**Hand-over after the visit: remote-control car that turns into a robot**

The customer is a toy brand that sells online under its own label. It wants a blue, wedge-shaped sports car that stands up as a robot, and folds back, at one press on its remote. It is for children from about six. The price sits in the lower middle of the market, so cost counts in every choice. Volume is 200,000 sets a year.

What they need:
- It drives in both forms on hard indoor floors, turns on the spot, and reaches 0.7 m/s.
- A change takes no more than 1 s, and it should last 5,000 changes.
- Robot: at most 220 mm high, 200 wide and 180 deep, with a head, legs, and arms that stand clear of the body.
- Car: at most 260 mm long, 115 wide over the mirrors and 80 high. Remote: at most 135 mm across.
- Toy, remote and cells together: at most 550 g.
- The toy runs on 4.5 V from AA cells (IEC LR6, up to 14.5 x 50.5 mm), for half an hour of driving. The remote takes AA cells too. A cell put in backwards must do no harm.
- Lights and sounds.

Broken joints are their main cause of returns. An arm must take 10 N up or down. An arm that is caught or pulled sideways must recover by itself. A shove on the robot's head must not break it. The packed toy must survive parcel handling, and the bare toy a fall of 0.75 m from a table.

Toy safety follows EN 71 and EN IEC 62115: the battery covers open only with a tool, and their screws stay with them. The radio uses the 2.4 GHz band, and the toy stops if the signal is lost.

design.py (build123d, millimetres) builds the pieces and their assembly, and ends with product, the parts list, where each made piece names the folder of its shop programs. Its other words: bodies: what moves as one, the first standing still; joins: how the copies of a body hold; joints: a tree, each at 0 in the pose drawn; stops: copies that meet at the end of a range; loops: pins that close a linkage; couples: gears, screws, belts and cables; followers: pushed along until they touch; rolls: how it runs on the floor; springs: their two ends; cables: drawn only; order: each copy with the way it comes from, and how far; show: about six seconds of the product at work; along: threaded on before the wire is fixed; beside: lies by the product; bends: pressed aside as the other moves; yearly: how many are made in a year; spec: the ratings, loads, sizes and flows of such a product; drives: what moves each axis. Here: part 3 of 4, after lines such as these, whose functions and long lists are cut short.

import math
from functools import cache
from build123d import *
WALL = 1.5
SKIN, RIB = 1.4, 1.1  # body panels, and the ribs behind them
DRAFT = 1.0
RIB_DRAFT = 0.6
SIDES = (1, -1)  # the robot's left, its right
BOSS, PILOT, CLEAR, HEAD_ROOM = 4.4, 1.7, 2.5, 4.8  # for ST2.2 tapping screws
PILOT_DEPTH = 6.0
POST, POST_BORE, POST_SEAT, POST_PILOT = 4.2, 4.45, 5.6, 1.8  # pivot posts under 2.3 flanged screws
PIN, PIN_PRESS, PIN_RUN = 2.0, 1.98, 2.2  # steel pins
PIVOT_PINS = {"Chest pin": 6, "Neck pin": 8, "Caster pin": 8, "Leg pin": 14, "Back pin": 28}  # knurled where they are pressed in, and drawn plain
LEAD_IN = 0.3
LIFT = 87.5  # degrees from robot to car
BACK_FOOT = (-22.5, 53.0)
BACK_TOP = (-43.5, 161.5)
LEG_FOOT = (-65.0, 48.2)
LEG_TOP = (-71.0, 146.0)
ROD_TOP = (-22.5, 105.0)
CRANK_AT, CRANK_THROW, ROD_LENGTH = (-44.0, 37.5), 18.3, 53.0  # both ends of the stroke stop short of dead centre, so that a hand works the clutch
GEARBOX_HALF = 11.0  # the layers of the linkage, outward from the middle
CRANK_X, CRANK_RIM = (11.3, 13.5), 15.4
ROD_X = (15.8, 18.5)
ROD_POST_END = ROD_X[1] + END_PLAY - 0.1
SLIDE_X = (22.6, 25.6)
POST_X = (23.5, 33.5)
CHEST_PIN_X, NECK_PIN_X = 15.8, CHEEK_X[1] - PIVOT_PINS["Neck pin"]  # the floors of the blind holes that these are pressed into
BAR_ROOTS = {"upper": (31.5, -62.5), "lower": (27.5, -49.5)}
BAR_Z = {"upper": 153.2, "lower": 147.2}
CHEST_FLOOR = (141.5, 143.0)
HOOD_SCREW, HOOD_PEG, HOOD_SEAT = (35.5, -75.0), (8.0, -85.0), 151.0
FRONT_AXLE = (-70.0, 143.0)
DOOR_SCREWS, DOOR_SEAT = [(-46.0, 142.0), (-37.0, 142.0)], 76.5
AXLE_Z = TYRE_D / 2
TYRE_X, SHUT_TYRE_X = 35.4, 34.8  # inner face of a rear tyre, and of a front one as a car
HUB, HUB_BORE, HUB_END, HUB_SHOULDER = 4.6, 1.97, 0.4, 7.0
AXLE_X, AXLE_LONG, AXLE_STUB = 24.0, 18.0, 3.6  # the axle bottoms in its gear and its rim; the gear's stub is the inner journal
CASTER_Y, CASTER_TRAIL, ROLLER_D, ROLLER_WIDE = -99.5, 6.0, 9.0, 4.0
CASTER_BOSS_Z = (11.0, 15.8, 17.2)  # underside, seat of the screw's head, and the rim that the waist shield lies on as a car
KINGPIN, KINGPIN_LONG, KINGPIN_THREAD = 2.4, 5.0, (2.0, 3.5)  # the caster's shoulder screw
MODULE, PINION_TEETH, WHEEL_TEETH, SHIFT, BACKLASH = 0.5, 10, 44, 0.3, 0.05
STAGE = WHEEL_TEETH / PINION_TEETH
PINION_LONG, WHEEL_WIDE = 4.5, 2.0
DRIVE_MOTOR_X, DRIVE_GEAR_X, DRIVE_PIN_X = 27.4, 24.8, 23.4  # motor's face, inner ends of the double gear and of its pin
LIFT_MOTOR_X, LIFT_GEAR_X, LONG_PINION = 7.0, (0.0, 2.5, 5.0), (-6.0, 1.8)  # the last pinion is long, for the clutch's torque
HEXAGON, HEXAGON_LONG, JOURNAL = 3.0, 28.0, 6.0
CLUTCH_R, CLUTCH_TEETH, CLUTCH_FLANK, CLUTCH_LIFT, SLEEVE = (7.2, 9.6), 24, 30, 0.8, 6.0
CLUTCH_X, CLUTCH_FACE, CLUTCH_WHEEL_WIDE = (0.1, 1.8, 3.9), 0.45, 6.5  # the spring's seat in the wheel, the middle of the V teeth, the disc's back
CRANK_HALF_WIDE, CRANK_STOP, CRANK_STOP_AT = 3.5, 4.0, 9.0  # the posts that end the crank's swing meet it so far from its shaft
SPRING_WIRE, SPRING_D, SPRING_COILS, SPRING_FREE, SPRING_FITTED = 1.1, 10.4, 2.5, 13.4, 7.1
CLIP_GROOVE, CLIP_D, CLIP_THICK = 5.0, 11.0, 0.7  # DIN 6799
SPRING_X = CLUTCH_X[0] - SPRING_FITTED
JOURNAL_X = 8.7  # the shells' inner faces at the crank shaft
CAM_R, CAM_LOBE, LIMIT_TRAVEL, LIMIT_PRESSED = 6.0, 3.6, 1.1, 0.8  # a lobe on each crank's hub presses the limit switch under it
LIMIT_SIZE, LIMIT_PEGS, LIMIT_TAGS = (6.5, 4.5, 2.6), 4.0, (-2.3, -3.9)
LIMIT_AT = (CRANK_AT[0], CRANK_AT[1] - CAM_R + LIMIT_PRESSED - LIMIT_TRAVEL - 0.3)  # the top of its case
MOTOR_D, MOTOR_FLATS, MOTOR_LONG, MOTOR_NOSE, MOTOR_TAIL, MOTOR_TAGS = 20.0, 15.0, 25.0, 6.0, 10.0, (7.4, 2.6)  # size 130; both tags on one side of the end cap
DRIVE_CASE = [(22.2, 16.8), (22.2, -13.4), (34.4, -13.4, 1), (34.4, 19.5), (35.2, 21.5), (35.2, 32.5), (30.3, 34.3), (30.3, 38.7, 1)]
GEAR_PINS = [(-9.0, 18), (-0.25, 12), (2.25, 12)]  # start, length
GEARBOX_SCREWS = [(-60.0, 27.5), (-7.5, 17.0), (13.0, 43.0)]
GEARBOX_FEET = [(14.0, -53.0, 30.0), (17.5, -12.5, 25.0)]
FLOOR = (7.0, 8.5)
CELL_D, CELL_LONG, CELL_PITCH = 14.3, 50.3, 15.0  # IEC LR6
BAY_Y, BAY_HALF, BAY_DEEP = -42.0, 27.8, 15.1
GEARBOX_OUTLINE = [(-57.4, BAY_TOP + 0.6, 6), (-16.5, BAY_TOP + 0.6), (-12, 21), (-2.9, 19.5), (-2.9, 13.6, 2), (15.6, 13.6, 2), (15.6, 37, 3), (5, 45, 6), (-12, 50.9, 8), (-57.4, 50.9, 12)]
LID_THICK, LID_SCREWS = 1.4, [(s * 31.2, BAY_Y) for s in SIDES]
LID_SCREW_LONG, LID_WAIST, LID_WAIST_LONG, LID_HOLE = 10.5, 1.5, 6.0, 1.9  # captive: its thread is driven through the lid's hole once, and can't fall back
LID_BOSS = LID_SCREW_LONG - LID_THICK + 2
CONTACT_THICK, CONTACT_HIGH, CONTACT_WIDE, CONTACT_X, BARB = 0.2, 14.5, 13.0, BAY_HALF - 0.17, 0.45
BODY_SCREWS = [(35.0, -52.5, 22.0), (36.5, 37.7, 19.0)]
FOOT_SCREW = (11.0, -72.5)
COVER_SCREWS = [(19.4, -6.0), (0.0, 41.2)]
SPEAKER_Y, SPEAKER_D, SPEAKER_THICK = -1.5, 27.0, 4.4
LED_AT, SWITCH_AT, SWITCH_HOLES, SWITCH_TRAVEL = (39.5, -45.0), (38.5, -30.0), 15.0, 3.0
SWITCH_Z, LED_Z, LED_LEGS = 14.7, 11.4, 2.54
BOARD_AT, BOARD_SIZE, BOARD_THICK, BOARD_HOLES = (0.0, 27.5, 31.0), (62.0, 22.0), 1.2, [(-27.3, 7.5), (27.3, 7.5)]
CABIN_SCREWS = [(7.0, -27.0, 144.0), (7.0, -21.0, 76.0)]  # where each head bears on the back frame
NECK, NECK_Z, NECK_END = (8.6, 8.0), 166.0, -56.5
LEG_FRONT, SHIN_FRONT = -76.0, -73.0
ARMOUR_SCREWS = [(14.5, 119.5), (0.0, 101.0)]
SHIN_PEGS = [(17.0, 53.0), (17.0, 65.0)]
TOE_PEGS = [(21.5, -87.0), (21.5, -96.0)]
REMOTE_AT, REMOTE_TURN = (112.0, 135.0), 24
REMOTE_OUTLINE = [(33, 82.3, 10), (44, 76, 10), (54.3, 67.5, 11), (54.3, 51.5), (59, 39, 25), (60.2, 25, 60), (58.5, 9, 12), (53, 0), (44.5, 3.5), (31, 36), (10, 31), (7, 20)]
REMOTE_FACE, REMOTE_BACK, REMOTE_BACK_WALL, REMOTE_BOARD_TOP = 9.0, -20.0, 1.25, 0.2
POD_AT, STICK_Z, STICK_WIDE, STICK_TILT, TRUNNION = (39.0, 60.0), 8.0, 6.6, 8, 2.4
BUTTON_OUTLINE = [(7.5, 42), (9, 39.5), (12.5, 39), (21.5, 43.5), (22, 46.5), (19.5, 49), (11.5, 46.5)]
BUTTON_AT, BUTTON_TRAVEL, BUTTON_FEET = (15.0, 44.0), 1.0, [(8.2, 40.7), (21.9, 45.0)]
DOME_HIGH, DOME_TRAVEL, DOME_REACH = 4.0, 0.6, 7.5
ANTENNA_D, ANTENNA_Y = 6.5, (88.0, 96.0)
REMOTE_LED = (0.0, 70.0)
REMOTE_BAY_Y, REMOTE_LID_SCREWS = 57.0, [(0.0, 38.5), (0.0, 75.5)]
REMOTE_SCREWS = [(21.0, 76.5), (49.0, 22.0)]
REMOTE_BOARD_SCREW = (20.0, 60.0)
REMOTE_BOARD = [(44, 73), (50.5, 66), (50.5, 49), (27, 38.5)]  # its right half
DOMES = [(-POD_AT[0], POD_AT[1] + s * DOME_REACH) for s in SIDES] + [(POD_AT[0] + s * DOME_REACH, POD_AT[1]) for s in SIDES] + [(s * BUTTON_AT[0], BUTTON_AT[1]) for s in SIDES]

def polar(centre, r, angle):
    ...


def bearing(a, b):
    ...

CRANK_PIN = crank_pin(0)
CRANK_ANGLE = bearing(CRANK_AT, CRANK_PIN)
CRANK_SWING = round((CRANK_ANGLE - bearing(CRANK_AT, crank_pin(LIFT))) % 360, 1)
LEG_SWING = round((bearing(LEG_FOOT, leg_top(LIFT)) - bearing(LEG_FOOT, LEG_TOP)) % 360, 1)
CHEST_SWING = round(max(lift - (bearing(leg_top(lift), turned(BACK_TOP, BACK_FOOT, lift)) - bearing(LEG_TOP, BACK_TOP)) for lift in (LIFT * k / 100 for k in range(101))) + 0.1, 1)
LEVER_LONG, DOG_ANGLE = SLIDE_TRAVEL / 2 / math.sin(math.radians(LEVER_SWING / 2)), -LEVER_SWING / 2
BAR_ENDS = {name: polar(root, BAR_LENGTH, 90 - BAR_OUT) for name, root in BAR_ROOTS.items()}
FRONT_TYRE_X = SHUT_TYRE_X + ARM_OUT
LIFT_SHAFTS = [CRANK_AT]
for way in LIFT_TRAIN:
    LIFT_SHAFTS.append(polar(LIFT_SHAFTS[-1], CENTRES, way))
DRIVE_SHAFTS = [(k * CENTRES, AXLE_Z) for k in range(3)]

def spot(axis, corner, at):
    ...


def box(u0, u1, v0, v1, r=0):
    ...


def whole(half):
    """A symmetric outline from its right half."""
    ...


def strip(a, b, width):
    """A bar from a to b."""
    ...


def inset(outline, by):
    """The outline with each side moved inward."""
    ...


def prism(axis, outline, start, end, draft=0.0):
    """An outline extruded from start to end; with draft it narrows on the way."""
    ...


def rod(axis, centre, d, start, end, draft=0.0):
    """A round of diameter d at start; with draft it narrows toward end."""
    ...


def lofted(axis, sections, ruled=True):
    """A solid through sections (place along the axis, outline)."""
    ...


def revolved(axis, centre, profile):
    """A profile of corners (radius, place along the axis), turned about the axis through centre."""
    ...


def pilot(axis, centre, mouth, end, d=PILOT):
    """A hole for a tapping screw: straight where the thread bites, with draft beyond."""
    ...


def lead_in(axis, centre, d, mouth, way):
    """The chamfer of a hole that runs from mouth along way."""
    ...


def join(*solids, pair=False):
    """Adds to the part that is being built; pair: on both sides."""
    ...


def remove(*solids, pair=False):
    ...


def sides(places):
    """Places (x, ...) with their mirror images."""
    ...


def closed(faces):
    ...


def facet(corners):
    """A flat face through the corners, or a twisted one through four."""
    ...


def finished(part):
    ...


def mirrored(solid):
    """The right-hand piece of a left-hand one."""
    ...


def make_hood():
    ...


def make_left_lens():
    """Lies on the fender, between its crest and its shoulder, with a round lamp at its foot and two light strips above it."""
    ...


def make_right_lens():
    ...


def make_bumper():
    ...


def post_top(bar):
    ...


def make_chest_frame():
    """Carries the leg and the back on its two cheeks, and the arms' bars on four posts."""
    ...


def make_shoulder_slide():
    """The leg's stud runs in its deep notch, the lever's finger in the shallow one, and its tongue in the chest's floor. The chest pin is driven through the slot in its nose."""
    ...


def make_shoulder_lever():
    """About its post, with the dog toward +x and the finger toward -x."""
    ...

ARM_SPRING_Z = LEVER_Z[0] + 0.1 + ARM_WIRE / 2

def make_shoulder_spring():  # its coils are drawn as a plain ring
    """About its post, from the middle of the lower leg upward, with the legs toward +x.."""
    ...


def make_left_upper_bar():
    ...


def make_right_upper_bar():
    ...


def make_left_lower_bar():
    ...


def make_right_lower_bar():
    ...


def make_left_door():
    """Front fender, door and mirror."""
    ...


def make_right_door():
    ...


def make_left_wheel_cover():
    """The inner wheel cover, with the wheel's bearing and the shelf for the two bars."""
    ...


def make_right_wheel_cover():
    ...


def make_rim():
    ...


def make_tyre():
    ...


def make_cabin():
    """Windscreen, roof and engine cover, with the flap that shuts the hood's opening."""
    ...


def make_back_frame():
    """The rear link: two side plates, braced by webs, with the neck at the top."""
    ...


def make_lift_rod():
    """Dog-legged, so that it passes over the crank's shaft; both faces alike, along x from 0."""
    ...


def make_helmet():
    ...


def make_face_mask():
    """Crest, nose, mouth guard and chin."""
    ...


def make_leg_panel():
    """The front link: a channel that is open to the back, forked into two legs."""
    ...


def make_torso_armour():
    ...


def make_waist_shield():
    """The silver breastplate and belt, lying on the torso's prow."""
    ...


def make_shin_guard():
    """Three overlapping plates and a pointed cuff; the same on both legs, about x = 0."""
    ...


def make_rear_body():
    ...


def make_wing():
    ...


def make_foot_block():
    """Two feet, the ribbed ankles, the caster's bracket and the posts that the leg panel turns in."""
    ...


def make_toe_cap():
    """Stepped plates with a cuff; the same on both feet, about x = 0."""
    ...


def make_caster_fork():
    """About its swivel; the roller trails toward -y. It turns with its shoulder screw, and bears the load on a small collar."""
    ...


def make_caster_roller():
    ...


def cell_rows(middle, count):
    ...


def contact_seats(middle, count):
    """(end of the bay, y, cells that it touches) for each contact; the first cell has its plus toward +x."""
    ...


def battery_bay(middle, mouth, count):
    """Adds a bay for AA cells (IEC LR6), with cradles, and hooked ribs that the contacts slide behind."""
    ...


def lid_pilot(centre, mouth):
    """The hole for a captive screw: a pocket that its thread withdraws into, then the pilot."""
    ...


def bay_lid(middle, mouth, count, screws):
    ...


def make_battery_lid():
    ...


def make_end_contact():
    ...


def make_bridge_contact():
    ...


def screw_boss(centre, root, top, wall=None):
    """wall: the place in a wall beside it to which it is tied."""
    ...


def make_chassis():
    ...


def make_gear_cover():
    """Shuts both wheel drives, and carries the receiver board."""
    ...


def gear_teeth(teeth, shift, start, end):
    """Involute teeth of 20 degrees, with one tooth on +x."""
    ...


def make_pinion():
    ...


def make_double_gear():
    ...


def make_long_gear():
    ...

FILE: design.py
def make_axle_gear():
    top = PINION_LONG + WHEEL_WIDE
    with BuildPart() as part:
        join(gear_teeth(WHEEL_TEETH, -SHIFT, 0, 3), rod("z", (0, 0), 3.9, 3, top, RIB_DRAFT), rod("z", (0, 0), AXLE_STUB, 0, DRIVE_CASE[0][0] - DRIVE_GEAR_X))
        remove(rod("z", (0, 0), HUB_BORE, AXLE_X - DRIVE_GEAR_X, top), lead_in("z", (0, 0), HUB_BORE, top, -1), revolved("z", (0, 0), [(2.2, 3), (2.6, 1.5), (8.6, 1.5), (9, 3)]))
    return finished(part)


AXLE_PROFILE = [(0, 0), (PIN / 2 - 0.2, 0), (PIN / 2, 0.3), (PIN / 2, AXLE_LONG - 0.3), (PIN / 2 - 0.2, AXLE_LONG), (0, AXLE_LONG)]
AXLE_KNURLS = [(0.8, 6.5), (12.5, 17.5)]  # under the gear, under the rim; drawn plain


def make_half_axle():
    with BuildPart() as part:
        join(revolved("z", (0, 0), AXLE_PROFILE))
    return finished(part)


# ================================================================ lift gearbox
def hexagon(flats):
    return [polar((0, 0), flats / math.sqrt(3), 60 * k) for k in range(6)]


# The clutch is greased (friction 0.1 to 0.2). Its spring presses with 47 N, and 51 N at the teeth's crest, between wheel and disc alone, so it loads no bearing.
# With the wheel's drag on its sleeve and pinion it slips at 0.35 to 0.53 N m; the lift needs 0.23 at its worst place, with friction and inertia.
# The teeth have no lands, so it seats wherever it stops. A push of 11 to 20 N on the head slips it, and stresses rods and cranks to 25 MPa.
def clutch_teeth(base, play=0.0):
    """A ring of radial V teeth about z = 0, solid from there to base; play sets them back."""
    def ring(r, flat):
        high = math.pi * sum(CLUTCH_R) / 2 / CLUTCH_TEETH * math.tan(math.radians(CLUTCH_FLANK)) * r / (sum(CLUTCH_R) / 2)
        return [spot("z", polar((0, 0), r, 180 * k / CLUTCH_TEETH), base if flat else (-1) ** k * high / 2 + math.copysign(play, base)) for k in range(2 * CLUTCH_TEETH)]

    rings = [ring(CLUTCH_R[0], True), ring(CLUTCH_R[0], False), ring(CLUTCH_R[1], False), ring(CLUTCH_R[1], True)]
    return closed([facet([a[k - 1], a[k], b[k], b[k - 1]]) for a, b in zip(rings, rings[1:] + rings[:1]) for k in range(len(a))]).clean()


def make_clutch_wheel():
    """It turns and slides on the disc's sleeve; its hub guides the spring, and ends the slide on the clip."""
    seat, face = CLUTCH_X[0] - CLUTCH_X[1], -CLUTCH_FACE
    back, hub = face - CLUTCH_WHEEL_WIDE, seat - SPRING_FITTED + CLUTCH_LIFT
    with BuildPart() as part:
        join(gear_teeth(WHEEL_TEETH, -SHIFT, back, face), clutch_teeth(-1, 0.01))
        remove(rod("z", (0, 0), 17, seat, back, -DRAFT))
        join(rod("z", (0, 0), SPRING_D - 2 * SPRING_WIRE - 0.2, seat, hub, RIB_DRAFT))
        remove(rod("z", (0, 0), SLEEVE + 0.2, hub, 0, -RIB_DRAFT))
    return finished(part)


def make_clutch_disc():
    """Fast on the hexagon shaft; its sleeve carries the wheel, the spring and the clip."""
    back, groove, end = (x - CLUTCH_X[1] for x in (CLUTCH_X[2], SPRING_X, 0.1 - JOURNAL_X))
    r, neck = SLEEVE / 2, CLIP_GROOVE / 2
    with BuildPart() as part:
        join(revolved("z", (0, 0), [(0, back), (CLUTCH_R[1], back), (CLUTCH_R[1], CLUTCH_FACE), (r + 0.07, CLUTCH_FACE), (r, groove), (neck, groove), (neck, groove - CLIP_THICK), (r, groove - CLIP_THICK),
                                    (r, end + LEAD_IN), (r - LEAD_IN, end), (0, end)]), clutch_teeth(1, 0.01))
        remove(prism("z", hexagon(HEXAGON - 0.04), back, back - 8), rod("z", (0, 0), 3.55, back - 8, end, -RIB_DRAFT))
    return finished(part)


def make_clutch_spring():  # a coil, drawn as the room that it takes
    with BuildPart() as part:
        join(rod("z", (0, 0), SPRING_D, 0, SPRING_FITTED))
        remove(rod("z", (0, 0), SPRING_D - 2 * SPRING_WIRE, 0, SPRING_FITTED))
    return finished(part)


def make_hexagon_shaft():
    with BuildPart() as part:
        join(prism("z", hexagon(HEXAGON), -HEXAGON_LONG / 2, HEXAGON_LONG / 2))
    return finished(part)


def make_crank():
    """z is the distance from the robot's middle. One lobe points down on the left crank as a robot, the other on the right crank as a car."""
    pin, lobes = (CRANK_THROW, 0), (-90 - CRANK_ANGLE, 90 + CRANK_ANGLE - CRANK_SWING)
    with BuildPart() as part:
        join(prism("z", box(0, CRANK_THROW + CRANK_HALF_WIDE, -CRANK_HALF_WIDE, CRANK_HALF_WIDE, CRANK_HALF_WIDE - 0.1), CRANK_X[0], CRANK_RIM, RIB_DRAFT), rod("z", (0, 0), 8.8, CRANK_X[0], CRANK_RIM, RIB_DRAFT))
        remove(prism("z", box(4.4, CRANK_THROW - 3.4, -1.4, 1.4, 1), CRANK_RIM, CRANK_X[1], DRAFT))
        join(*(rod("z", polar((0, 0), CAM_R - CAM_LOBE / 2, a), CAM_LOBE, *CRANK_X) for a in lobes))
        join(rod("z", (0, 0), JOURNAL, CRANK_X[0], JOURNAL_X + 0.1), rod("z", pin, POST_SEAT, CRANK_RIM, ROD_X[0] - 0.1), rod("z", pin, POST, ROD_X[0] - 0.1, ROD_POST_END))
        remove(prism("z", hexagon(HEXAGON - 0.04), JOURNAL_X, HEXAGON_LONG / 2), rod("z", pin, POST_PILOT, ROD_POST_END - 5.8, 20))
    return finished(part)


def gearbox_ears(way, deep, walls):
    """Adds the ears for the shells' screws, the lug for the back's pin, the crank's two stops, the limit switch's pegs, and the two feet, which stand out from the walls."""
    for centre, toward in zip(GEARBOX_SCREWS, (18, 80, 233)):
        a, b, c, d = strip(polar(centre, -2.3, toward), polar(centre, 4.2, toward), 4.6)
        join(prism("x", [(*a, 2.2), (*b, 2.2), c, d], 0, way * deep, RIB_DRAFT))
    y, z = BACK_FOOT
    join(prism("x", [(y - 3, z - 3), (y + 3, z - 3), (y + 2.6, z + 2.6, 2.4), (y - 2.6, z + 2.6, 2.4)], 0, way * GEARBOX_HALF, RIB_DRAFT))
    remove(rod("x", BACK_FOOT, PIN_PRESS, -15, 15), rod("x", BACK_FOOT, PIN + 0.3, 0, way * 6, RIB_DRAFT))
    for angle, side in ((CRANK_ANGLE, 90), (CRANK_ANGLE - CRANK_SWING, -90)):
        stop = polar(polar(CRANK_AT, CRANK_STOP_AT, angle), CRANK_HALF_WIDE + CRANK_STOP / 2 + 0.01, angle + side)
        join(rod("x", stop, CRANK_STOP, way * (GEARBOX_HALF - 0.5), way * CRANK_X[1]))
    join(*(rod("x", (LIMIT_AT[0] + s * LIMIT_PEGS / 2, LIMIT_AT[1] - 3), 1.3, way * (GEARBOX_HALF - 0.5), way * (GEARBOX_HALF + LIMIT_SIZE[2])) for s in SIDES))
    for (x, y, z), wall in zip(GEARBOX_FEET, walls):
        taper = (x - wall + 0.9) * math.tan(math.radians(RIB_DRAFT))
        join(prism("x", box(y - 3.2, y + 3.2, z - taper, z + WALL + taper), way * (wall - 0.9), way * (x + 2.8), RIB_DRAFT))
        remove(prism("x", box(y - CLEAR / 2, y + CLEAR / 2, z - 1, z + 3), way * (x + 3), way * (x - CLEAR / 2), RIB_DRAFT))


def make_left_gearbox_shell():
    deep, step = 14.6, -17.2
    _, *gears, motor = LIFT_SHAFTS
    with BuildPart() as part:
        join(prism("x", GEARBOX_OUTLINE, 0, deep, RIB_DRAFT))
        remove(prism("x", box(-70, step, 0, 60), GEARBOX_HALF, deep, -DRAFT))
        remove(prism("x", inset(GEARBOX_OUTLINE, SKIN), 0, deep - SKIN, RIB_DRAFT) - prism("x", box(-70, step + SKIN, 0, 60), GEARBOX_HALF - WALL, deep, -DRAFT))
        gearbox_ears(1, WALL, (GEARBOX_HALF, deep))
        # Bearings of the crank shaft and the gears' pins
        join(rod("x", CRANK_AT, 9.4, 10, JOURNAL_X))
        remove(rod("x", CRANK_AT, JOURNAL + 0.2, JOURNAL_X, 12))
        for centre, x, (pin, long) in zip(gears, LIFT_GEAR_X, GEAR_PINS):
            face = x + PINION_LONG + WHEEL_WIDE + 0.15
            join(rod("x", centre, 3.9, face, max(pin + long + 1.2, GEARBOX_HALF)))
            remove(rod("x", centre, PIN + 0.05, face, pin + long + 0.1))
        # Four stepped ribs seat the motor's face and centre its can, on both flats and both rounds, so the pinion keeps its mesh
        for angle, aside, can, wall in ((0, 0, MOTOR_FLATS / 2, 8.6), (180, 4.5, MOTOR_FLATS / 2, 9.4), (-90, 0, MOTOR_D / 2, 11), (58, 0, MOTOR_D / 2, 12.6)):
            start = polar(motor, aside, angle + 90)
            rib = prism("x", strip(polar(start, 4.3, angle), polar(start, wall, angle), 1.3), 2, deep - 1, -RIB_DRAFT) & prism("x", inset(GEARBOX_OUTLINE, 0.6), 0, deep)
            grip = [(1, can + 0.03 + 2 * LEAD_IN), (4, can + 0.03), (LIFT_MOTOR_X + 0.05, can + 0.03)]
            join(rib - lofted("x", [(x, strip(start, polar(start, r, angle), 3)) for x, r in grip]))
        join(prism("x", [polar(motor, 10.8, 57), polar(motor, 12, 44), polar(motor, 13.7, 53), polar(motor, 12.5, 59)], 2.2, deep - 1, -RIB_DRAFT))  # ties the last rib to the wall
        remove(rod("x", motor, 3.2, 10, 16), *(rod("x", c, CLEAR, -1, 2) for c in GEARBOX_SCREWS))
    return finished(part)


def make_right_gearbox_shell():
    _, *gears, motor = LIFT_SHAFTS
    tail = LIFT_MOTOR_X - MOTOR_LONG - 0.1
    cup = lambda grow, r: box(motor[0] - MOTOR_FLATS / 2 - grow, motor[0] + MOTOR_FLATS / 2 + grow, motor[1] - MOTOR_D / 2 - grow, motor[1] + MOTOR_D / 2 + grow, r)
    with BuildPart() as part:
        join(prism("x", GEARBOX_OUTLINE, 0, -GEARBOX_HALF, RIB_DRAFT), prism("x", cup(1.5, 4), -GEARBOX_HALF + 0.5, tail - SKIN, RIB_DRAFT))
        remove(prism("x", inset(GEARBOX_OUTLINE, SKIN), 0, WALL - GEARBOX_HALF, RIB_DRAFT), prism("x", cup(0.14, 2.7), WALL - GEARBOX_HALF, tail, RIB_DRAFT))
        gearbox_ears(-1, 7, (GEARBOX_HALF, GEARBOX_HALF))
        join(rod("x", CRANK_AT, 9.4, -10, -JOURNAL_X), *(rod("x", c, 3.9, x - 0.15, -10, -RIB_DRAFT) for c, x in zip(gears, (LONG_PINION[0], *LIFT_GEAR_X[1:]))))
        remove(rod("x", CRANK_AT, JOURNAL + 0.2, -12, 0), *(rod("x", c, PIN + 0.05, pin - 0.1, 6) for c, (pin, _) in zip(gears, GEAR_PINS)))
        remove(rod("x", motor, MOTOR_TAIL + 0.1, -25, tail), prism("x", box(-10, 20, motor[1] + 2, 40), -25, tail))  # open round the motor's tags
        remove(*(rod("x", c, PILOT, 0, -PILOT_DEPTH, RIB_DRAFT) for c in GEARBOX_SCREWS))
    return finished(part)


def make_receiver_board():
    wide, deep = BOARD_SIZE
    with BuildPart() as part:
        join(prism("z", box(-wide / 2, wide / 2, -deep / 2, deep / 2), 0, BOARD_THICK))
        remove(*(rod("z", c, CLEAR, 0, BOARD_THICK) for c in BOARD_HOLES))
    return finished(part)


# ================================================================ remote
def remote_body(wall, top, bevel):
    """One half of the remote's body from the parting to its face at top, less a wall; bevel: the height of its slanted edge."""
    outline, way = whole(REMOTE_OUTLINE), math.copysign(1, top)
    upright = abs(top) - bevel
    return lofted("z", [(0, inset(outline, wall)), (way * (upright - wall / 3), inset(outline, wall + upright * math.tan(math.radians(DRAFT)))), (top - way * wall, inset(outline, 3.2 + wall / 3))])


def antenna_foot(way):
    """Adds one half of the hump that holds the antenna's sleeve."""
    y = ANTENNA_Y[0]
    hump = whole([(7.2, 81), (6.7, y - 2.5), (4.6, y)])
    join(lofted("z", [(0, hump), (way * 3, inset(hump, 0.1)), (way * 4.8, whole([(4.5, 81), (4.2, y - 3), (3, y - 0.5)]))]))
    remove(prism("z", whole([(4.6, 79), (4.6, y - 3), (3.6, y - 1.4)]), 0, way * 3.3, DRAFT), rod("y", (0, 0), 4.6, y - 2, y + 1))


def at_pod(side):
    """The left stick rocks up and down, the right one from side to side."""
    return Pos(side * POD_AT[0], POD_AT[1], STICK_Z) * Rot(0, 0, 90 * (side > 0))

def make_remote_front():
    face = REMOTE_FACE
    raised = lambda outline, high, bevel: lofted("z", [(face - 0.6, outline), (face + high, inset(outline, bevel))])
    strut = [(45.3, 3.7), (42, 3.2), (28, 10.5, 3), (25.8, 14, 3), (25.8, 26.5, 2), (24, 28.7, 2), (12, 28.7, 2), (8, 24.5), (9.6, 31.6), (31.4, 36.9)]
    window = [(32, 26.5, 0.8), (29.8, 12.3, 1), (40.3, 6.6, 0.9)]
    pod = [(0, 4), (14, 4), (13.8, 10), (12.6, 15), (10.6, 15), (10.2, 13), (9.3, 13), (8, 15.3), (5.5, 17.2), (2.5, 18.1), (0, 18.3)]
    pod_room = [(0, 3), (12.4, 3), (12.2, 10), (11.7, 11.6), (8.3, 11.6), (6.9, 14.3), (4.8, 15.9), (0, 16.8)]
    shoulder = [(9.5, 68.5), (12.5, 73.5), (22, 79), (32, 78.6), (35, 76.3), (28.5, 71.5), (25, 66.5)]
    spine = whole([(0, 25.5), (2.1, 28.3), (2.1, 41.5), (0, 44.5)])
    bezel = [(5.5, 52), (19.5, 53.5), (25.5, 46), (24.5, 41), (11.5, 34.8), (5.5, 34.8)]
    with BuildPart() as part:
        join(remote_body(0, face, 4))
        join(revolved("z", POD_AT, pod), raised(box(26.3, 50.6, 45.6, 60, 1.2), 1.2, 0.7), prism("z", strut, 0, 2.8), prism("z", inset(window, -1.5), 2, 3.3, 10), pair=True)
        remove(remote_body(WALL, face, 4))
        remove(revolved("z", POD_AT, pod_room), prism("z", window, -1, 4), pair=True)
        antenna_foot(1)
        # Plates of the face and the grips
        join(raised(shoulder, 1, 0.9), raised(bezel, 1.4, 1.4), raised([(7, 54), (24.5, 55.3), (24.5, 65), (10, 67.3), (7, 64.5)], 0.8, 1.2), raised([(1.8, 79), (15, 79), (12, 75.6), (5.5, 75.6)], 0.7, 0.5),
             raised([(35, 42.5), (49, 43.5), (54, 37.5), (50.5, 32), (46.5, 32), (37.5, 37)], 1.8, 1.6), raised([(46.7, 31), (50.5, 31), (52, 5.5), (48, 6.5)], 1.8, 1.1),
             raised([(36.5, 33.5), (45.7, 30.5), (46.5, 9.5)], 1.0, 1.0), raised([(51.7, 31.5), (55.3, 36), (56.4, 25), (55, 10), (53.2, 7)], 1.0, 0.8), pair=True)
        join(raised(whole([(5.6, 53), (5.6, 26), (3.5, 23.3)]), 2.4, 2), rod("z", (0, 59), 12, face - 0.5, face + 1.6, 10))
        join(lofted("z", [(face + 2, spine), (face + 3, inset(spine, 0.8))]))
        remove(lofted("z", [(face - WALL - 0.1, box(-2.8, 2.8, 28, 51)), (face + 1, box(-2, 2, 29, 50))]))  # cores out the spine
        remove(prism("z", inset(shoulder, 1.7), face + 1.1, face + 0.65), pair=True)
        remove(*(rod("z", (x + 1.1 * (k % 2) + 1.2 * k, 70.1 + 1.9 * k), 1.3, face + 0.25, face + 2) for k, row in enumerate(((16, 18.2, 20.4, 22.6), (14, 16.2, 18.4, 20.6, 22.8), (16, 18.2, 20.4, 22.6, 24.8), (16.2, 18.4, 20.6, 22.8))) for x in row), pair=True)
        remove(*(rod("z", polar((0, 59), 3.2 * (k > 0), 90 + 72 * k), 1.4, face + 0.2, face + 2) for k in range(6)))
        remove(lofted("z", [(face - WALL, box(-1.7, 1.7, REMOTE_LED[1] - 1.7, REMOTE_LED[1] + 1.7)), (face, box(-3, 3, REMOTE_LED[1] - 3, REMOTE_LED[1] + 3))]))
        remove(prism("z", inset(BUTTON_OUTLINE, -0.25), face - 2, face + 2), pair=True)
        # Slots for the sticks, and notched ribs for their trunnions
        for side in SIDES:
            half = STICK_WIDE / 2 + 0.3
            ribs = [prism("z", box(*sorted((s * half, s * (half + 1.5))), -3.2, 3.2), 8.5, -1.4, RIB_DRAFT) for s in SIDES]
            join(*(at_pod(side) * rib for rib in ribs))
            remove(at_pod(side) * prism("z", box(-half + 0.02, half - 0.02, -6.5, 6.5, 0.5), 12, 4, -RIB_DRAFT),
                   at_pod(side) * prism("x", [(-TRUNNION / 2 - 0.15, -2), (TRUNNION / 2 + 0.15, -2), (TRUNNION / 2 + 0.1, TRUNNION / 2 + 0.1, 1.25), (-TRUNNION / 2 - 0.1, TRUNNION / 2 + 0.1, 1.25)], -6, 6))
        posts = [(c, -1) for c in REMOTE_SCREWS] + [(REMOTE_BOARD_SCREW, REMOTE_BOARD_TOP)]
        join(*(screw_boss(c, face - 1.2, tip) for c, tip in posts), pair=True)
        remove(*(pilot("z", c, tip, face - 2) for c, tip in posts), pair=True)
    return finished(part)


def make_remote_back():
    back = REMOTE_BACK
    with BuildPart() as part:
        join(remote_body(0, back, 5))
        remove(remote_body(REMOTE_BACK_WALL, back, 5))
        antenna_foot(-1)
        battery_bay(REMOTE_BAY_Y, back, 2)
        join(*(screw_boss((x, y), back + 1, back + LID_BOSS, (x, y + math.copysign(2.6, REMOTE_BAY_Y - y))) for x, y in REMOTE_LID_SCREWS))
        remove(*(lid_pilot(c, back) for c in REMOTE_LID_SCREWS))
        join(*(rod("z", c, 2.6, REMOTE_BOARD_TOP - BOARD_THICK, root, -RIB_DRAFT) for c, root in ((POD_AT, back + 1), ((BUTTON_AT[0], BUTTON_AT[1] + 1), back + BAY_DEEP + 1))), pair=True)  # props under the board
        (x, y), grip = REMOTE_SCREWS
        join(prism("z", box(x - 3.7, x + 3.7, y - 3.6, y + 6), -1, back + 1, -RIB_DRAFT) & remote_body(0.7, back, 5), rod("z", grip, 7.2, -1, back + 1, -RIB_DRAFT), pair=True)
        remove(*(tool for c in REMOTE_SCREWS for tool in (rod("z", c, HEAD_ROOM + 0.3, back, -1 - WALL, RIB_DRAFT), rod("z", c, CLEAR, -5, 0))), pair=True)
    return finished(part)


def make_remote_lid():
    return bay_lid(REMOTE_BAY_Y, REMOTE_BACK, 2, REMOTE_LID_SCREWS)


def make_stick():
    """About its trunnions, which lie along x. Its keels roll on the board, and its two arms rest on rubber domes, which centre it."""
    half, keel, arm = STICK_WIDE / 2, REMOTE_BOARD_TOP + 0.1 - STICK_Z, REMOTE_BOARD_TOP + DOME_HIGH - STICK_Z
    heel = (3.3, round((keel - 0.1 + 3.3 * math.sin(math.radians(STICK_TILT))) / math.cos(math.radians(STICK_TILT)), 2))  # meets the board at full tilt
    barrel = whole([(0.6, keel), heel, (4, arm), (7.6, arm), (7.4, 7.5, 7)])
    with BuildPart() as part:
        join(rod("z", (0, 0), 5.6, 6, 15.6, DRAFT))
        fillet(part.edges().sort_by(Axis.Z)[-1], 2.3)
        join(prism("x", barrel, -5, 5) & prism("y", whole([(half - 0.15, keel - 1), (half, 0), (half - 0.15, 9)]), -9, 9), rod("x", (0, 0), TRUNNION, -half - 1.8, half + 1.8))
        remove(prism("x", whole([(6.4, keel - 1), (6.1, 6.2, 5.8)]), -5, 5) & prism("z", box(1.25 - half, half - 1.25, -9, 9), keel - 1, 9, RIB_DRAFT), rod("z", (0, 0), 3.1, 5, 13.6, DRAFT))
        join(*(prism("z", box(-2.2, 2.2, *sorted((s * 6.5, s * (DOME_REACH + 2)))), arm, arm + WALL) for s in SIDES))
    return finished(part)


def make_right_button():
    stop, foot = REMOTE_FACE - WALL, REMOTE_BOARD_TOP + BUTTON_TRAVEL
    with BuildPart() as part:
        join(prism("z", inset(BUTTON_OUTLINE, -1.2), stop - 1.2, stop), prism("z", BUTTON_OUTLINE, stop, stop + 4, DRAFT))
        chamfer(part.faces().sort_by(Axis.Z)[-1].edges(), 0.5)
        remove(prism("z", inset(BUTTON_OUTLINE, 1.1), stop - 1.2, stop + 2.6, DRAFT))
        join(rod("z", BUTTON_AT, 2.4, stop + 3, REMOTE_BOARD_TOP + DOME_HIGH, RIB_DRAFT))
        join(*(rod("z", c, 1.7, stop - 1, foot, DRAFT) for c in BUTTON_FEET))  # feet that end its travel
    return finished(part)


def make_left_button():
    return mirrored(make_right_button())


def make_antenna_sleeve():
    (y0, y1), r = ANTENNA_Y, ANTENNA_D / 2
    grooves = [p for y in (y0 + 1.6, y0 + 3.6) for p in ((r, y - 0.35), (r - 0.35, y), (r, y + 0.35))]
    with BuildPart() as part:
        join(revolved("y", (0, 0), [(0, y0 - 2.7), (3, y0 - 2.6), (3, y0 - 1.6), (2.2, y0 - 1.55), (2.2, y0 + 0.05), (r, y0 + 0.12), *grooves, (r, y1), (0, y1)]))
        fillet(part.edges().sort_by(Axis.Y)[-1], 2.8)
        remove(rod("y", (0, 0), 2.4, y0 - 2.7, y1 - WALL, DRAFT))
    return finished(part)


def make_remote_board():
    with BuildPart() as part:
        join(prism("z", whole(REMOTE_BOARD), 0, BOARD_THICK))
        remove(rod("z", REMOTE_BOARD_SCREW, CLEAR, 0, BOARD_THICK), rod("z", (LED_LEGS / 2, REMOTE_LED[1]), 0.9, 0, BOARD_THICK), pair=True)
    return finished(part)


# ================================================================ bought parts
def turned_part(profile):
    with BuildPart() as part:
        join(revolved("z", (0, 0), profile))
    return finished(part)


def tapping_screw(d, long, head, shank=None):
    """head: its profile from the rim inward; shank: diameter and length of a plain part under it."""
    top, (plain, run) = head[-1][1], shank or (d, 0)
    step = [(d / 2, -run), (plain / 2, -run)] if shank else []
    with BuildPart() as part:
        join(revolved("z", (0, 0), [(0, -long), (0.2, -long), (d / 2, 0.8 * d - long), *step, (plain / 2, 0), *head, (0, top)]))
        remove(prism("z", box(-1, 1, -0.25, 0.25), top - 0.9, top), prism("z", box(-0.25, 0.25, -1, 1), top - 0.9, top))
    return finished(part)


PAN_HEAD = [(2.1, 0), (2.1, 1.06), (1.4, 1.83)]
FLANGE_SCREW, BAR_SCREW = (2.3, 5.0), (2.6, 6.0)


def make_screw():
    return tapping_screw(2.2, 6.5, PAN_HEAD)


def make_long_screw():
    return tapping_screw(2.2, 9.5, PAN_HEAD)


def make_hood_screw():
    return tapping_screw(2.2, 16, PAN_HEAD)


def make_flange_screw():
    return tapping_screw(*FLANGE_SCREW, [(3, 0), (3, 0.5), (2, 0.5), (1.9, 1.1), (1.3, 1.5)])


def make_bar_screw():
    return tapping_screw(*BAR_SCREW, [(3.5, 0), (3.5, 0.5), (2.3, 0.5), (2.2, 1.2), (1.4, 1.6)])


def make_lid_screw():
    return tapping_screw(2.2, LID_SCREW_LONG, PAN_HEAD, (LID_WAIST, LID_WAIST_LONG))


def make_caster_screw():
    return tapping_screw(KINGPIN_THREAD[0], KINGPIN_LONG + KINGPIN_THREAD[1], [(2.4, 0), (2.4, 0.6), (1.5, 1.2)], (KINGPIN, KINGPIN_LONG))


def dowel(long):
    return turned_part([(0, 0), (0.8, 0), (PIN / 2, 0.2), (PIN / 2, long - 0.2), (0.8, long), (0, long)])


def make_chest_pin():
    return dowel(PIVOT_PINS["Chest pin"])


def make_neck_pin():
    return dowel(PIVOT_PINS["Neck pin"])


def make_caster_pin():
    return dowel(PIVOT_PINS["Caster pin"])


def make_drive_pin():
    return dowel(10)


def make_gear_pin():
    return dowel(GEAR_PINS[1][1])


def make_long_gear_pin():
    return dowel(GEAR_PINS[0][1])


def make_leg_pin():
    return dowel(PIVOT_PINS["Leg pin"])


def make_back_pin():
    return dowel(PIVOT_PINS["Back pin"])


def make_clip():
    """Open toward +x."""
    with BuildPart() as part:
        join(rod("z", (0, 0), CLIP_D, 0, CLIP_THICK))
        remove(rod("z", (0, 0), CLIP_GROOVE, 0, CLIP_THICK), prism("z", box(0, CLIP_D, -2.05, 2.05), 0, CLIP_THICK))
    return finished(part)


def make_limit_switch():
    """From the middle of its top, on the face toward the robot's right; the tags point to +x."""
    wide, high, thick = LIMIT_SIZE
    with BuildPart() as part:
        join(prism("z", box(-wide / 2, wide / 2, -high, 0), 0, thick), *(prism("z", box(wide / 2, wide / 2 + 1.6, y - 0.4, y + 0.4), thick / 2 - 0.1, thick / 2 + 0.1) for y in LIMIT_TAGS))
        remove(prism("z", box(-0.85, 0.85, -1.6 - LIMIT_TRAVEL, 0), 0.45, thick - 0.45), *(rod("z", (s * LIMIT_PEGS / 2, -3), 1.4, 0, thick) for s in SIDES))
    return finished(part)


def make_limit_plunger():
    """From its tip."""
    with BuildPart() as part:
        join(prism("z", [(-0.8, -3), (0.8, -3), (0.8, 0, 0.79), (-0.8, 0, 0.79)], -0.8, 0.8))
    return finished(part)


def make_motor_case():
    with BuildPart() as part:
        join(rod("z", (0, 0), MOTOR_D, -MOTOR_LONG, 0) & prism("z", box(-11, 11, -MOTOR_FLATS / 2, MOTOR_FLATS / 2), -MOTOR_LONG, 0))
        join(rod("z", (0, 0), MOTOR_NOSE, 0, 1.6), rod("z", (0, 0), MOTOR_TAIL, -MOTOR_LONG, -MOTOR_LONG - 2))
        join(*(prism("z", box(x - 0.15, x + 0.15, s * y - 0.8, s * y + 0.8), -MOTOR_LONG, -MOTOR_LONG - 1.8) for x, y in [MOTOR_TAGS] for s in SIDES))
        remove(rod("z", (0, 0), PIN + 0.06, -MOTOR_LONG, 2))
    return finished(part)


def make_motor_shaft():  # its knurl is drawn plain
    return turned_part([(0, 0.05 - MOTOR_LONG), (PIN / 2, 0.05 - MOTOR_LONG), (PIN / 2, 9.3), (0.8, 9.5), (0, 9.5)])


def make_cell():
    r = CELL_D / 2
    return turned_part([(0, 0), (r - 0.4, 0), (r, 0.5), (r, 48.6), (r - 0.4, 49.1), (2.55, 49.1), (2.55, CELL_LONG), (0, CELL_LONG)])


def make_led():
    with BuildPart() as part:
        join(revolved("z", (0, 0), [(0, 0), (1.9, 0), (1.9, 1), (1.5, 1), (1.5, 3.66), (1.1, 4.7), (0.3, 5.16), (0, 5.16)]))
        join(*(prism("z", box(x - 0.25, x + 0.25, -0.25, 0.25), -4, 0) for x in (-LED_LEGS / 2, LED_LEGS / 2)))
    return finished(part)


def make_speaker():
    r = SPEAKER_D / 2
    return turned_part([(0, 0.8), (r - 1.5, 0.8), (r - 1.5, 0), (r, 0), (r, 2.2), (7, 2.8), (7, SPEAKER_THICK), (0, SPEAKER_THICK)])


def make_switch_case():
    with BuildPart() as part:
        join(prism("z", box(-2.9, 2.9, -9.8, 9.8, 1), 0, 0.5), prism("z", box(-2.9, 2.9, -5.2, 5.2), 0, 5.5), *(prism("z", box(-0.8, 0.8, y - 0.25, y + 0.25), 5.5, 8.5) for y in (-3, 0, 3)))
        remove(prism("z", box(-1.55, 1.55, -1.5 - SWITCH_TRAVEL / 2, 1.5 + SWITCH_TRAVEL / 2), 0, 3), *(rod("z", (0, s * SWITCH_HOLES / 2), CLEAR, 0, 1) for s in SIDES))
    return finished(part)


def make_switch_knob():
    with BuildPart() as part:
        join(prism("z", box(-1.5, 1.5, -1.5, 1.5), -9, 2.95))
    return finished(part)


def make_rubber_dome():
    return turned_part([(2, 0), (2.9, 0), (2.9, 0.8), (1.6, 2.4), (1.6, DOME_HIGH), (0, DOME_HIGH), (0, DOME_TRAVEL), (1, DOME_TRAVEL), (1, 2), (2, 0.7)])


# ================================================================ places
def along(axis, at, centre, way=1, tooth=0):
    """Lays a piece's z along the axis (way 1) or against it, with its own x at the angle tooth."""
    return Location(Plane(spot(axis, centre, at), x_dir=spot(axis, polar((0, 0), 1, tooth), 0), z_dir=spot(axis, (0, 0), way)))


def train(shafts, first):
    """The angle of a tooth on each shaft, from the output wheel to the motor's pinion."""
    angles = [first]
    for a, b in zip(shafts, shafts[1:]):
        angles.append(bearing(b, a) + 180 / PINION_TEETH - (angles[-1] - bearing(a, b)) * STAGE)
    return angles


def contact_places(middle, mouth, count, cells):
    return [Location(Plane((end * CONTACT_X, y, mouth + 0.3), x_dir=(0, 0, 1), z_dir=(-end, 0, 0))) for end, y, n in contact_seats(middle, count) if n == cells]


def cell_places(middle, mouth, count):
    return [along("x", -(-1) ** k * CELL_LONG / 2, (y, mouth + 7.5), (-1) ** k) for k, y in enumerate(cell_rows(middle, count))]


LIFT_TEETH, DRIVE_TEETH = train(LIFT_SHAFTS, CRANK_ANGLE), train(DRIVE_SHAFTS, 0)
REMOTE = Pos(*REMOTE_AT, 0) * Rot(0, 0, REMOTE_TURN) * Rot(90, 0, 0)
ROLLER_AT = (CASTER_Y - CASTER_TRAIL, ROLLER_D / 2)
SCREWS = {  # where each head bears, by the joint that it makes
    "switch": [along("z", SWITCH_Z + 0.5, (SWITCH_AT[0], SWITCH_AT[1] + s * SWITCH_HOLES / 2)) for s in SIDES],
    "cover": [along("z", AXLE_Z + WALL, c) for c in sides(COVER_SCREWS)],
    "gearbox": [along("x", WALL, c) for c in GEARBOX_SCREWS],
    "gearbox feet": [along("z", z + WALL, (x, y)) for x, y, z in sides(GEARBOX_FEET)],
    "board": [along("z", BOARD_AT[2] + BOARD_THICK, (BOARD_AT[0] + x, BOARD_AT[1] + y)) for x, y in BOARD_HOLES],
    "feet": [along("z", FLOOR[0], c, -1) for c in sides([FOOT_SCREW])],
    "body": [along("z", z - WALL, (x, y), -1) for x, y, z in sides(BODY_SCREWS)],
    "cabin": [along("y", y, (x, z), -1) for x, y, z in sides(CABIN_SCREWS)],
    "armour": [along("y", LEG_FRONT + WALL, c) for c in sides(ARMOUR_SCREWS)],
    "left door": [along("x", DOOR_SEAT - WALL, c, -1) for c in DOOR_SCREWS],
    "right door": [along("x", WALL - DOOR_SEAT, c) for c in DOOR_SCREWS],
    "remote board": [REMOTE * along("z", REMOTE_BOARD_TOP - BOARD_THICK, c, -1) for c in sides([REMOTE_BOARD_SCREW])],
    "remote": [REMOTE * along("z", -1 - WALL, c, -1) for c in sides(REMOTE_SCREWS)]}
FLANGE_SCREWS = {  # left, then right
    "crank": [along("x", s * ROD_POST_END, CRANK_PIN, s) for s in SIDES],
    "rod": [along("x", s * ROD_POST_END, ROD_TOP, s) for s in SIDES],
    "wheel": [along("x", s * (FRONT_TYRE_X + HUB_END), FRONT_AXLE, -s) for s in SIDES]}
BAR_SCREWS = {f"{bar} {end}": [along("z", post_top(bar), c) for c in sides([posts[bar]])] for end, posts in (("root", BAR_ROOTS), ("end", BAR_ENDS)) for bar in BAR_Z}
DOGS = [(s * BAR_ROOTS["upper"][0], BAR_ROOTS["upper"][1], 90 - s * (90 - DOG_ANGLE)) for s in SIDES]  # each shoulder's post, and the way its dogs point
PLUNGER_Z = [CRANK_AT[1] - CAM_R + up for up in (0, LIMIT_PRESSED)]  # as a robot the left one is pressed

if __name__ == "__main__":
    screw, flange_screw, rim, tyre = make_screw(), make_flange_screw(), make_rim(), make_tyre()
    wheels = [along("x", s * x, c, s) for x, c in ((TYRE_X, DRIVE_SHAFTS[0]), (FRONT_TYRE_X, FRONT_AXLE)) for s in SIDES]
    motors = [along("x", s * DRIVE_MOTOR_X, DRIVE_SHAFTS[2], s, 90 - 90 * s) for s in SIDES] + [along("x", LIFT_MOTOR_X, LIFT_SHAFTS[4], 1, 90)]
    pinions = [along("x", s * (DRIVE_MOTOR_X + 1.8), DRIVE_SHAFTS[2], s, DRIVE_TEETH[2]) for s in SIDES] + [along("x", LIFT_MOTOR_X + 1.8, LIFT_SHAFTS[4], 1, LIFT_TEETH[4])]
    gears = [along("x", s * DRIVE_GEAR_X, DRIVE_SHAFTS[1], s, DRIVE_TEETH[1]) for s in SIDES] + [along("x", x, c, 1, a) for x, c, a in zip(LIFT_GEAR_X, LIFT_SHAFTS[1:], LIFT_TEETH[1:])]

    def contacts(cells):
        return contact_places(BAY_Y, FLOOR[0], 3, cells) + [REMOTE * p for p in contact_places(REMOTE_BAY_Y, REMOTE_BACK, 2, cells)]

    def copies(piece, places):
        return [place * piece for place in places]

    assembly = Compound(children=[
        make_chassis(),  # Chassis-1
        make_battery_lid(),  # Battery lid-1
        make_gear_cover(),  # Gear cover-1
        make_rear_body(),  # Rear body-1
        make_wing(),  # Wing-1
        make_foot_block(),  # Foot block-1
        *copies(make_toe_cap(), [Pos(s * TOE_PEGS[0][0], 0, 0) for s in SIDES]),  # Toe cap
        Pos(0, CASTER_Y, 0) * make_caster_fork(),  # Caster fork-1
        Pos(0, CASTER_Y, CASTER_BOSS_Z[0] - 0.02 + KINGPIN_LONG) * make_caster_screw(),  # Caster screw-1
        along("x", 0, ROLLER_AT) * make_caster_roller(),  # Caster roller-1
        along("x", -PIVOT_PINS["Caster pin"] / 2, ROLLER_AT) * make_caster_pin(),  # Caster pin-1
        *copies(rim, wheels),  # Rim
        *copies(tyre, wheels),  # Tyre
        *copies(make_half_axle(), [along("x", s * AXLE_X, DRIVE_SHAFTS[0], s) for s in SIDES]),  # Half axle
        *copies(make_axle_gear(), [along("x", s * DRIVE_GEAR_X, DRIVE_SHAFTS[0], s) for s in SIDES]),  # Axle gear
        *copies(make_drive_pin(), [along("x", s * DRIVE_PIN_X, DRIVE_SHAFTS[1], s) for s in SIDES]),  # Drive pin
        *copies(make_double_gear(), gears[:2] + gears[3:]),  # Double gear
        gears[2] * make_long_gear(),  # Long gear-1
        *copies(make_pinion(), pinions),  # Pinion
        *copies(make_motor_case(), motors),  # Motor case
        *copies(make_motor_shaft(), motors),  # Motor shaft
        make_left_gearbox_shell(),  # Left gearbox shell-1
        make_right_gearbox_shell(),  # Right gearbox shell-1
        along("x", GEAR_PINS[0][0], LIFT_SHAFTS[1]) * make_long_gear_pin(),  # Long gear pin-1
        *copies(make_gear_pin(), [along("x", x, c) for (x, _), c in zip(GEAR_PINS[1:], LIFT_SHAFTS[2:])]),  # Gear pin
        along("x", CLUTCH_X[1], CRANK_AT, 1, CRANK_ANGLE) * make_clutch_wheel(),  # Clutch wheel-1
        along("x", CLUTCH_X[1], CRANK_AT, 1, CRANK_ANGLE) * make_clutch_disc(),  # Clutch disc-1
        along("x", SPRING_X, CRANK_AT) * make_clutch_spring(),  # Clutch spring-1
        along("x", SPRING_X - CLIP_THICK, CRANK_AT) * make_clip(),  # Clip-1
        *copies(make_limit_switch(), [along("x", x, LIMIT_AT) for x in (GEARBOX_HALF, -GEARBOX_HALF - LIMIT_SIZE[2])]),  # Limit switch
        *copies(make_limit_plunger(), [along("x", s * (GEARBOX_HALF + LIMIT_SIZE[2] / 2), (LIMIT_AT[0], z)) for s, z in zip(SIDES, PLUNGER_Z)]),  # Limit plunger
        along("x", 0, CRANK_AT, 1, CRANK_ANGLE) * make_hexagon_shaft(),  # Hexagon shaft-1
        *copies(make_crank(), [along("x", 0, CRANK_AT, s, CRANK_ANGLE) for s in SIDES]),  # Crank
        *copies(make_lift_rod(), [Pos(x, 0, 0) for x in (ROD_X[0], -ROD_X[1])]),  # Lift rod
        make_back_frame(),  # Back frame-1
        along("x", -PIVOT_PINS["Back pin"] / 2, BACK_FOOT) * make_back_pin(),  # Back pin-1
        make_cabin(),  # Cabin-1
        make_helmet(),  # Helmet-1
        make_face_mask(),  # Face mask-1
        make_leg_panel(),  # Leg panel-1
        *copies(make_leg_pin(), [along("x", s * (POST_X[1] - PIVOT_PINS["Leg pin"]), LEG_FOOT, s) for s in SIDES]),  # Leg pin
        make_torso_armour(),  # Torso armour-1
        make_waist_shield(),  # Waist shield-1
        *copies(make_shin_guard(), [Pos(s * SHIN_PEGS[0][0], 0, 0) for s in SIDES]),  # Shin guard
        make_chest_frame(),  # Chest frame-1
        *copies(make_chest_pin(), [along("x", s * CHEST_PIN_X, LEG_TOP, s) for s in SIDES]),  # Chest pin
        *copies(make_neck_pin(), [along("x", s * NECK_PIN_X, BACK_TOP, s) for s in SIDES]),  # Neck pin
        make_bumper(),  # Bumper-1
        make_hood(),  # Hood-1
        make_left_lens(),  # Left lens-1
        make_right_lens(),  # Right lens-1
        *copies(make_shoulder_slide(), [Pos(x, 0, 0) for x in (SLIDE_X[0], -SLIDE_X[1])]),  # Shoulder slide
        *copies(make_shoulder_lever(), [along("z", 0, (x, y), 1, a) for x, y, a in DOGS]),  # Shoulder lever
        *copies(make_shoulder_spring(), [along("z", ARM_SPRING_Z, (x, y), 1, a) for x, y, a in DOGS]),  # Shoulder spring
        make_left_upper_bar(),  # Left upper bar-1
        make_right_upper_bar(),  # Right upper bar-1
        make_left_lower_bar(),  # Left lower bar-1
        make_right_lower_bar(),  # Right lower bar-1
        make_left_door(),  # Left door-1
        make_right_door(),  # Right door-1
        make_left_wheel_cover(),  # Left wheel cover-1
        make_right_wheel_cover(),  # Right wheel cover-1
        Pos(*BOARD_AT) * make_receiver_board(),  # Receiver board-1
        Pos(0, SPEAKER_Y, FLOOR[1]) * make_speaker(),  # Speaker-1
        Pos(*SWITCH_AT, SWITCH_Z) * make_switch_case(),  # Switch case-1
        Pos(SWITCH_AT[0], SWITCH_AT[1] + SWITCH_TRAVEL / 2, SWITCH_Z) * make_switch_knob(),  # Switch knob-1
        *copies(make_led(), [along("z", LED_Z + 1, c, -1) for c in sides([LED_AT])] + [REMOTE * Pos(*REMOTE_LED, REMOTE_BOARD_TOP + 2.5)]),  # LED
        *copies(make_end_contact(), contacts(1)),  # End contact
        *copies(make_bridge_contact(), contacts(2)),  # Bridge contact
        *copies(make_cell(), cell_places(BAY_Y, FLOOR[0], 3) + [REMOTE * p for p in cell_places(REMOTE_BAY_Y, REMOTE_BACK, 2)]),  # Cell
        REMOTE * make_remote_front(),  # Remote front-1
        REMOTE * make_remote_back(),  # Remote back-1
        REMOTE * make_remote_lid(),  # Remote lid-1
        REMOTE * make_antenna_sleeve(),  # Antenna sleeve-1
        REMOTE * make_left_button(),  # Left button-1
        REMOTE * make_right_button(),  # Right button-1
        *copies(make_stick(), [REMOTE * at_pod(s) for s in (-1, 1)]),  # Stick
        REMOTE * Pos(0, 0, REMOTE_BOARD_TOP - BOARD_THICK) * make_remote_board(),  # Remote board-1
        *copies(make_rubber_dome(), [REMOTE * Pos(*c, REMOTE_BOARD_TOP) for c in DOMES]),  # Rubber dome
        *copies(screw, [p for group in SCREWS.values() for p in group]),  # Screw
        along("y", NECK_END + WALL, (0, NECK_Z)) * make_long_screw(),  # Long screw-1
        *copies(make_hood_screw(), [along("z", CHEST_FLOOR[0] - WALL, c, -1) for c in sides([HOOD_SCREW])]),  # Hood screw
        *copies(make_lid_screw(), [along("z", FLOOR[0] - LID_THICK, c, -1) for c in LID_SCREWS] + [REMOTE * along("z", REMOTE_BACK - LID_THICK, c, -1) for c in REMOTE_LID_SCREWS]),  # Lid screw
        *copies(make_bar_screw(), [p for group in BAR_SCREWS.values() for p in group]),  # Bar screw
        *copies(flange_screw, [p for group in FLANGE_SCREWS.values() for p in group]),  # Flange screw
    ])


# ================================================================ product
BLUE, BLACK, SILVER, WHITE = "#1c1cdc plastic", "black plastic", "silver paint", "white plastic"
HANDS = ("left", "right")
MOULDED = [
    ("ABS", BLUE, ["Hood", "Cabin", "Rear body", "Torso armour", "Shin guard", "Left door", "Right door", "Left wheel cover", "Right wheel cover"]),
    ("ABS", BLACK, ["Chassis", "Battery lid", "Gear cover", "Left gearbox shell", "Right gearbox shell", "Wing", "Foot block", "Rim", "Lift rod", "Back frame", "Helmet", "Leg panel",
                    "Chest frame", "Bumper", "Remote front", "Remote back", "Remote lid", "Antenna sleeve", "Stick"]),
    ("ABS", SILVER, ["Toe cap", "Face mask", "Waist shield", "Left button", "Right button"]),
    ("acetal (POM)", WHITE, ["Caster fork", "Caster roller", "Pinion", "Double gear", "Long gear", "Axle gear", "Clutch wheel"]),
    ("PA6", WHITE, ["Clutch disc"]),
    ("acetal (POM)", BLACK, ["Crank", "Shoulder slide", "Shoulder lever", "Left upper bar", "Right upper bar", "Left lower bar", "Right lower bar"]),
    ("PS", "clear", ["Left lens", "Right lens"]),
    ("TPE", "black rubber", ["Tyre"])]
MOTOR = "130-size brushed DC motor 4.5 V 2 W, 9000 rpm, knurled shaft 34.5 long with no tail end, with 100 nF across its tags and leads to a plug"
SWITCH, LIMIT = "slide switch SPDT 30 V 3 A, holes 15 apart, knob 9 long", "miniature limit switch 6.5 x 4.5 x 2.6, normally open, 5 V 10 mA, travel 1.1, 0.3 N"


def made(name, material, finish, **more):
    return {name: {"folder": name.lower().replace(" ", "_"), "material": material, "finish": finish, **more}}


def special_screw(name, d, long, grams, plain=0):
    """A bought screw for plastics, whose thread begins so far under its head."""
    return {"bought": name, "material": "steel", "finish": "nickel", "grams": grams, "threads": [{"male": True, "d": d, "pitch": -round(0.4 * d, 1), "from": [0, 0, -plain], "to": [0, 0, -long]}]}


def numbers(name, *ks):
    return [f"{name}-{k}" for k in ks]


def group_names(name, groups):
    """The copies' names in each group of screws."""
    count = iter(range(1, 100))
    return {key: [f"{name}-{next(count)}" for _ in places] for key, places in groups.items()}


def in_remote(*point):
    return list((REMOTE * Pos(*point)).position)


def remote_way(*way):
    return list(Vector(in_remote(*way)) - Vector(in_remote(0, 0, 0)))


def hinge(name, on, moves, at, axis, span=None, **more):
    return {"name": name, "type": "hinge", "on": on, "moves": moves, "at": list(at), "axis": list(axis), **({"range": span} if span else {}), **more}


def put(names, way=None, travel=40, **more):
    return {"put": [names] if isinstance(names, str) else list(names), **({"from": list(way), "travel": travel} if way else {}), **more}


def group(name, *steps):
    return {"group": name, "steps": list(steps)}


screws, flanged = group_names("Screw", SCREWS), group_names("Flange screw", FLANGE_SCREWS) | group_names("Bar screw", BAR_SCREWS)
X, Y, Z, LEFT, RIGHT, FRONT, REAR, UP, DOWN = (1, 0, 0), (0, 1, 0), (0, 0, 1), (1, 0, 0), (-1, 0, 0), (0, -1, 0), (0, 1, 0), (0, 0, 1), (0, 0, -1)
DOME_COPIES = numbers("Rubber dome", *range(1, len(DOMES) + 1))
CAR_CONTACTS, REMOTE_CONTACTS = numbers("End contact", 1, 2) + numbers("Bridge contact", 1, 2), numbers("End contact", 3, 4) + ["Bridge contact-3"]
THUMBS, PALM = remote_way(0, 0, 1), remote_way(0, 0, -1)

bodies = {
    "base": [],
    "crank": ["Hexagon shaft-1", "Crank-1", "Crank-2", "Clutch disc-1", "Clutch spring-1", "Clip-1", *flanged["crank"]],
    "clutch wheel": ["Clutch wheel-1"],
    **{f"lift gear {k + 1}": [gear] for k, gear in enumerate(["Long gear-1", "Double gear-3", "Double gear-4"])},
    "lift rotor": ["Motor shaft-3", "Pinion-3"],
    "back": ["Back frame-1", "Cabin-1", "Helmet-1", "Face mask-1", "Long screw-1", "Neck pin-1", "Neck pin-2", *screws["cabin"], *flanged["rod"]],
    "chest": ["Chest frame-1", "Hood-1", "Bumper-1", "Left lens-1", "Right lens-1", *numbers("Chest pin", 1, 2), *numbers("Hood screw", 1, 2), *flanged["upper root"], *flanged["lower root"]],
    "legs": ["Leg panel-1", "Torso armour-1", "Waist shield-1", "Shin guard-1", "Shin guard-2", *screws["armour"]],
    "caster": ["Caster fork-1", "Caster pin-1", "Caster screw-1"],
    "caster roller": ["Caster roller-1"],
    "switch knob": ["Switch knob-1"]}
joints = [
    hinge("lift crank", "base", "crank", (0, *CRANK_AT), X, [-CRANK_SWING, 0]),
    {"name": "clutch release", "type": "slide", "on": "crank", "moves": "clutch wheel", "at": [0, *CRANK_AT], "axis": RIGHT, "range": [0, CLUTCH_LIFT]},  # once lifted, the wheel also turns on from tooth to tooth
    hinge("body lift", "base", "back", (0, *BACK_FOOT), X, [0, LIFT]),
    hinge("chest and head", "back", "chest", (0, *BACK_TOP), X, [-CHEST_SWING, 0]),
    hinge("leg panel", "base", "legs", (0, *LEG_FOOT), X, [0, LEG_SWING]),
    *(hinge(f"lift gear {k}", "base", f"lift gear {k}", (LIFT_GEAR_X[k - 1] + 3, *LIFT_SHAFTS[k]), X) for k in (1, 2, 3)),
    hinge("lift rotor", "base", "lift rotor", (0, *LIFT_SHAFTS[4]), X),
    hinge("caster swivel", "base", "caster", (0, CASTER_Y, 13), Z),
    hinge("caster roller", "caster", "caster roller", (0, *ROLLER_AT), X),
    {"name": "power switch", "type": "slide", "on": "base", "moves": "switch knob", "at": [*SWITCH_AT, SWITCH_Z], "axis": [0, -1, 0], "range": [0, SWITCH_TRAVEL]}]
loops = [{"between": ["legs", "chest"], "at": [0, *LEG_TOP], "axis": X}]
couples = [{"follows": follows, "drive": drive, "ratio": -STAGE, "between": between} for follows, drive, between in (
    ("lift gear 1", "lift crank", ["Long gear-1", "Clutch wheel-1"]), ("lift gear 2", "lift gear 1", ["Double gear-3", "Long gear-1"]),
    ("lift gear 3", "lift gear 2", ["Double gear-4", "Double gear-3"]), ("lift rotor", "lift gear 3", ["Pinion-3", "Double gear-4"]))]
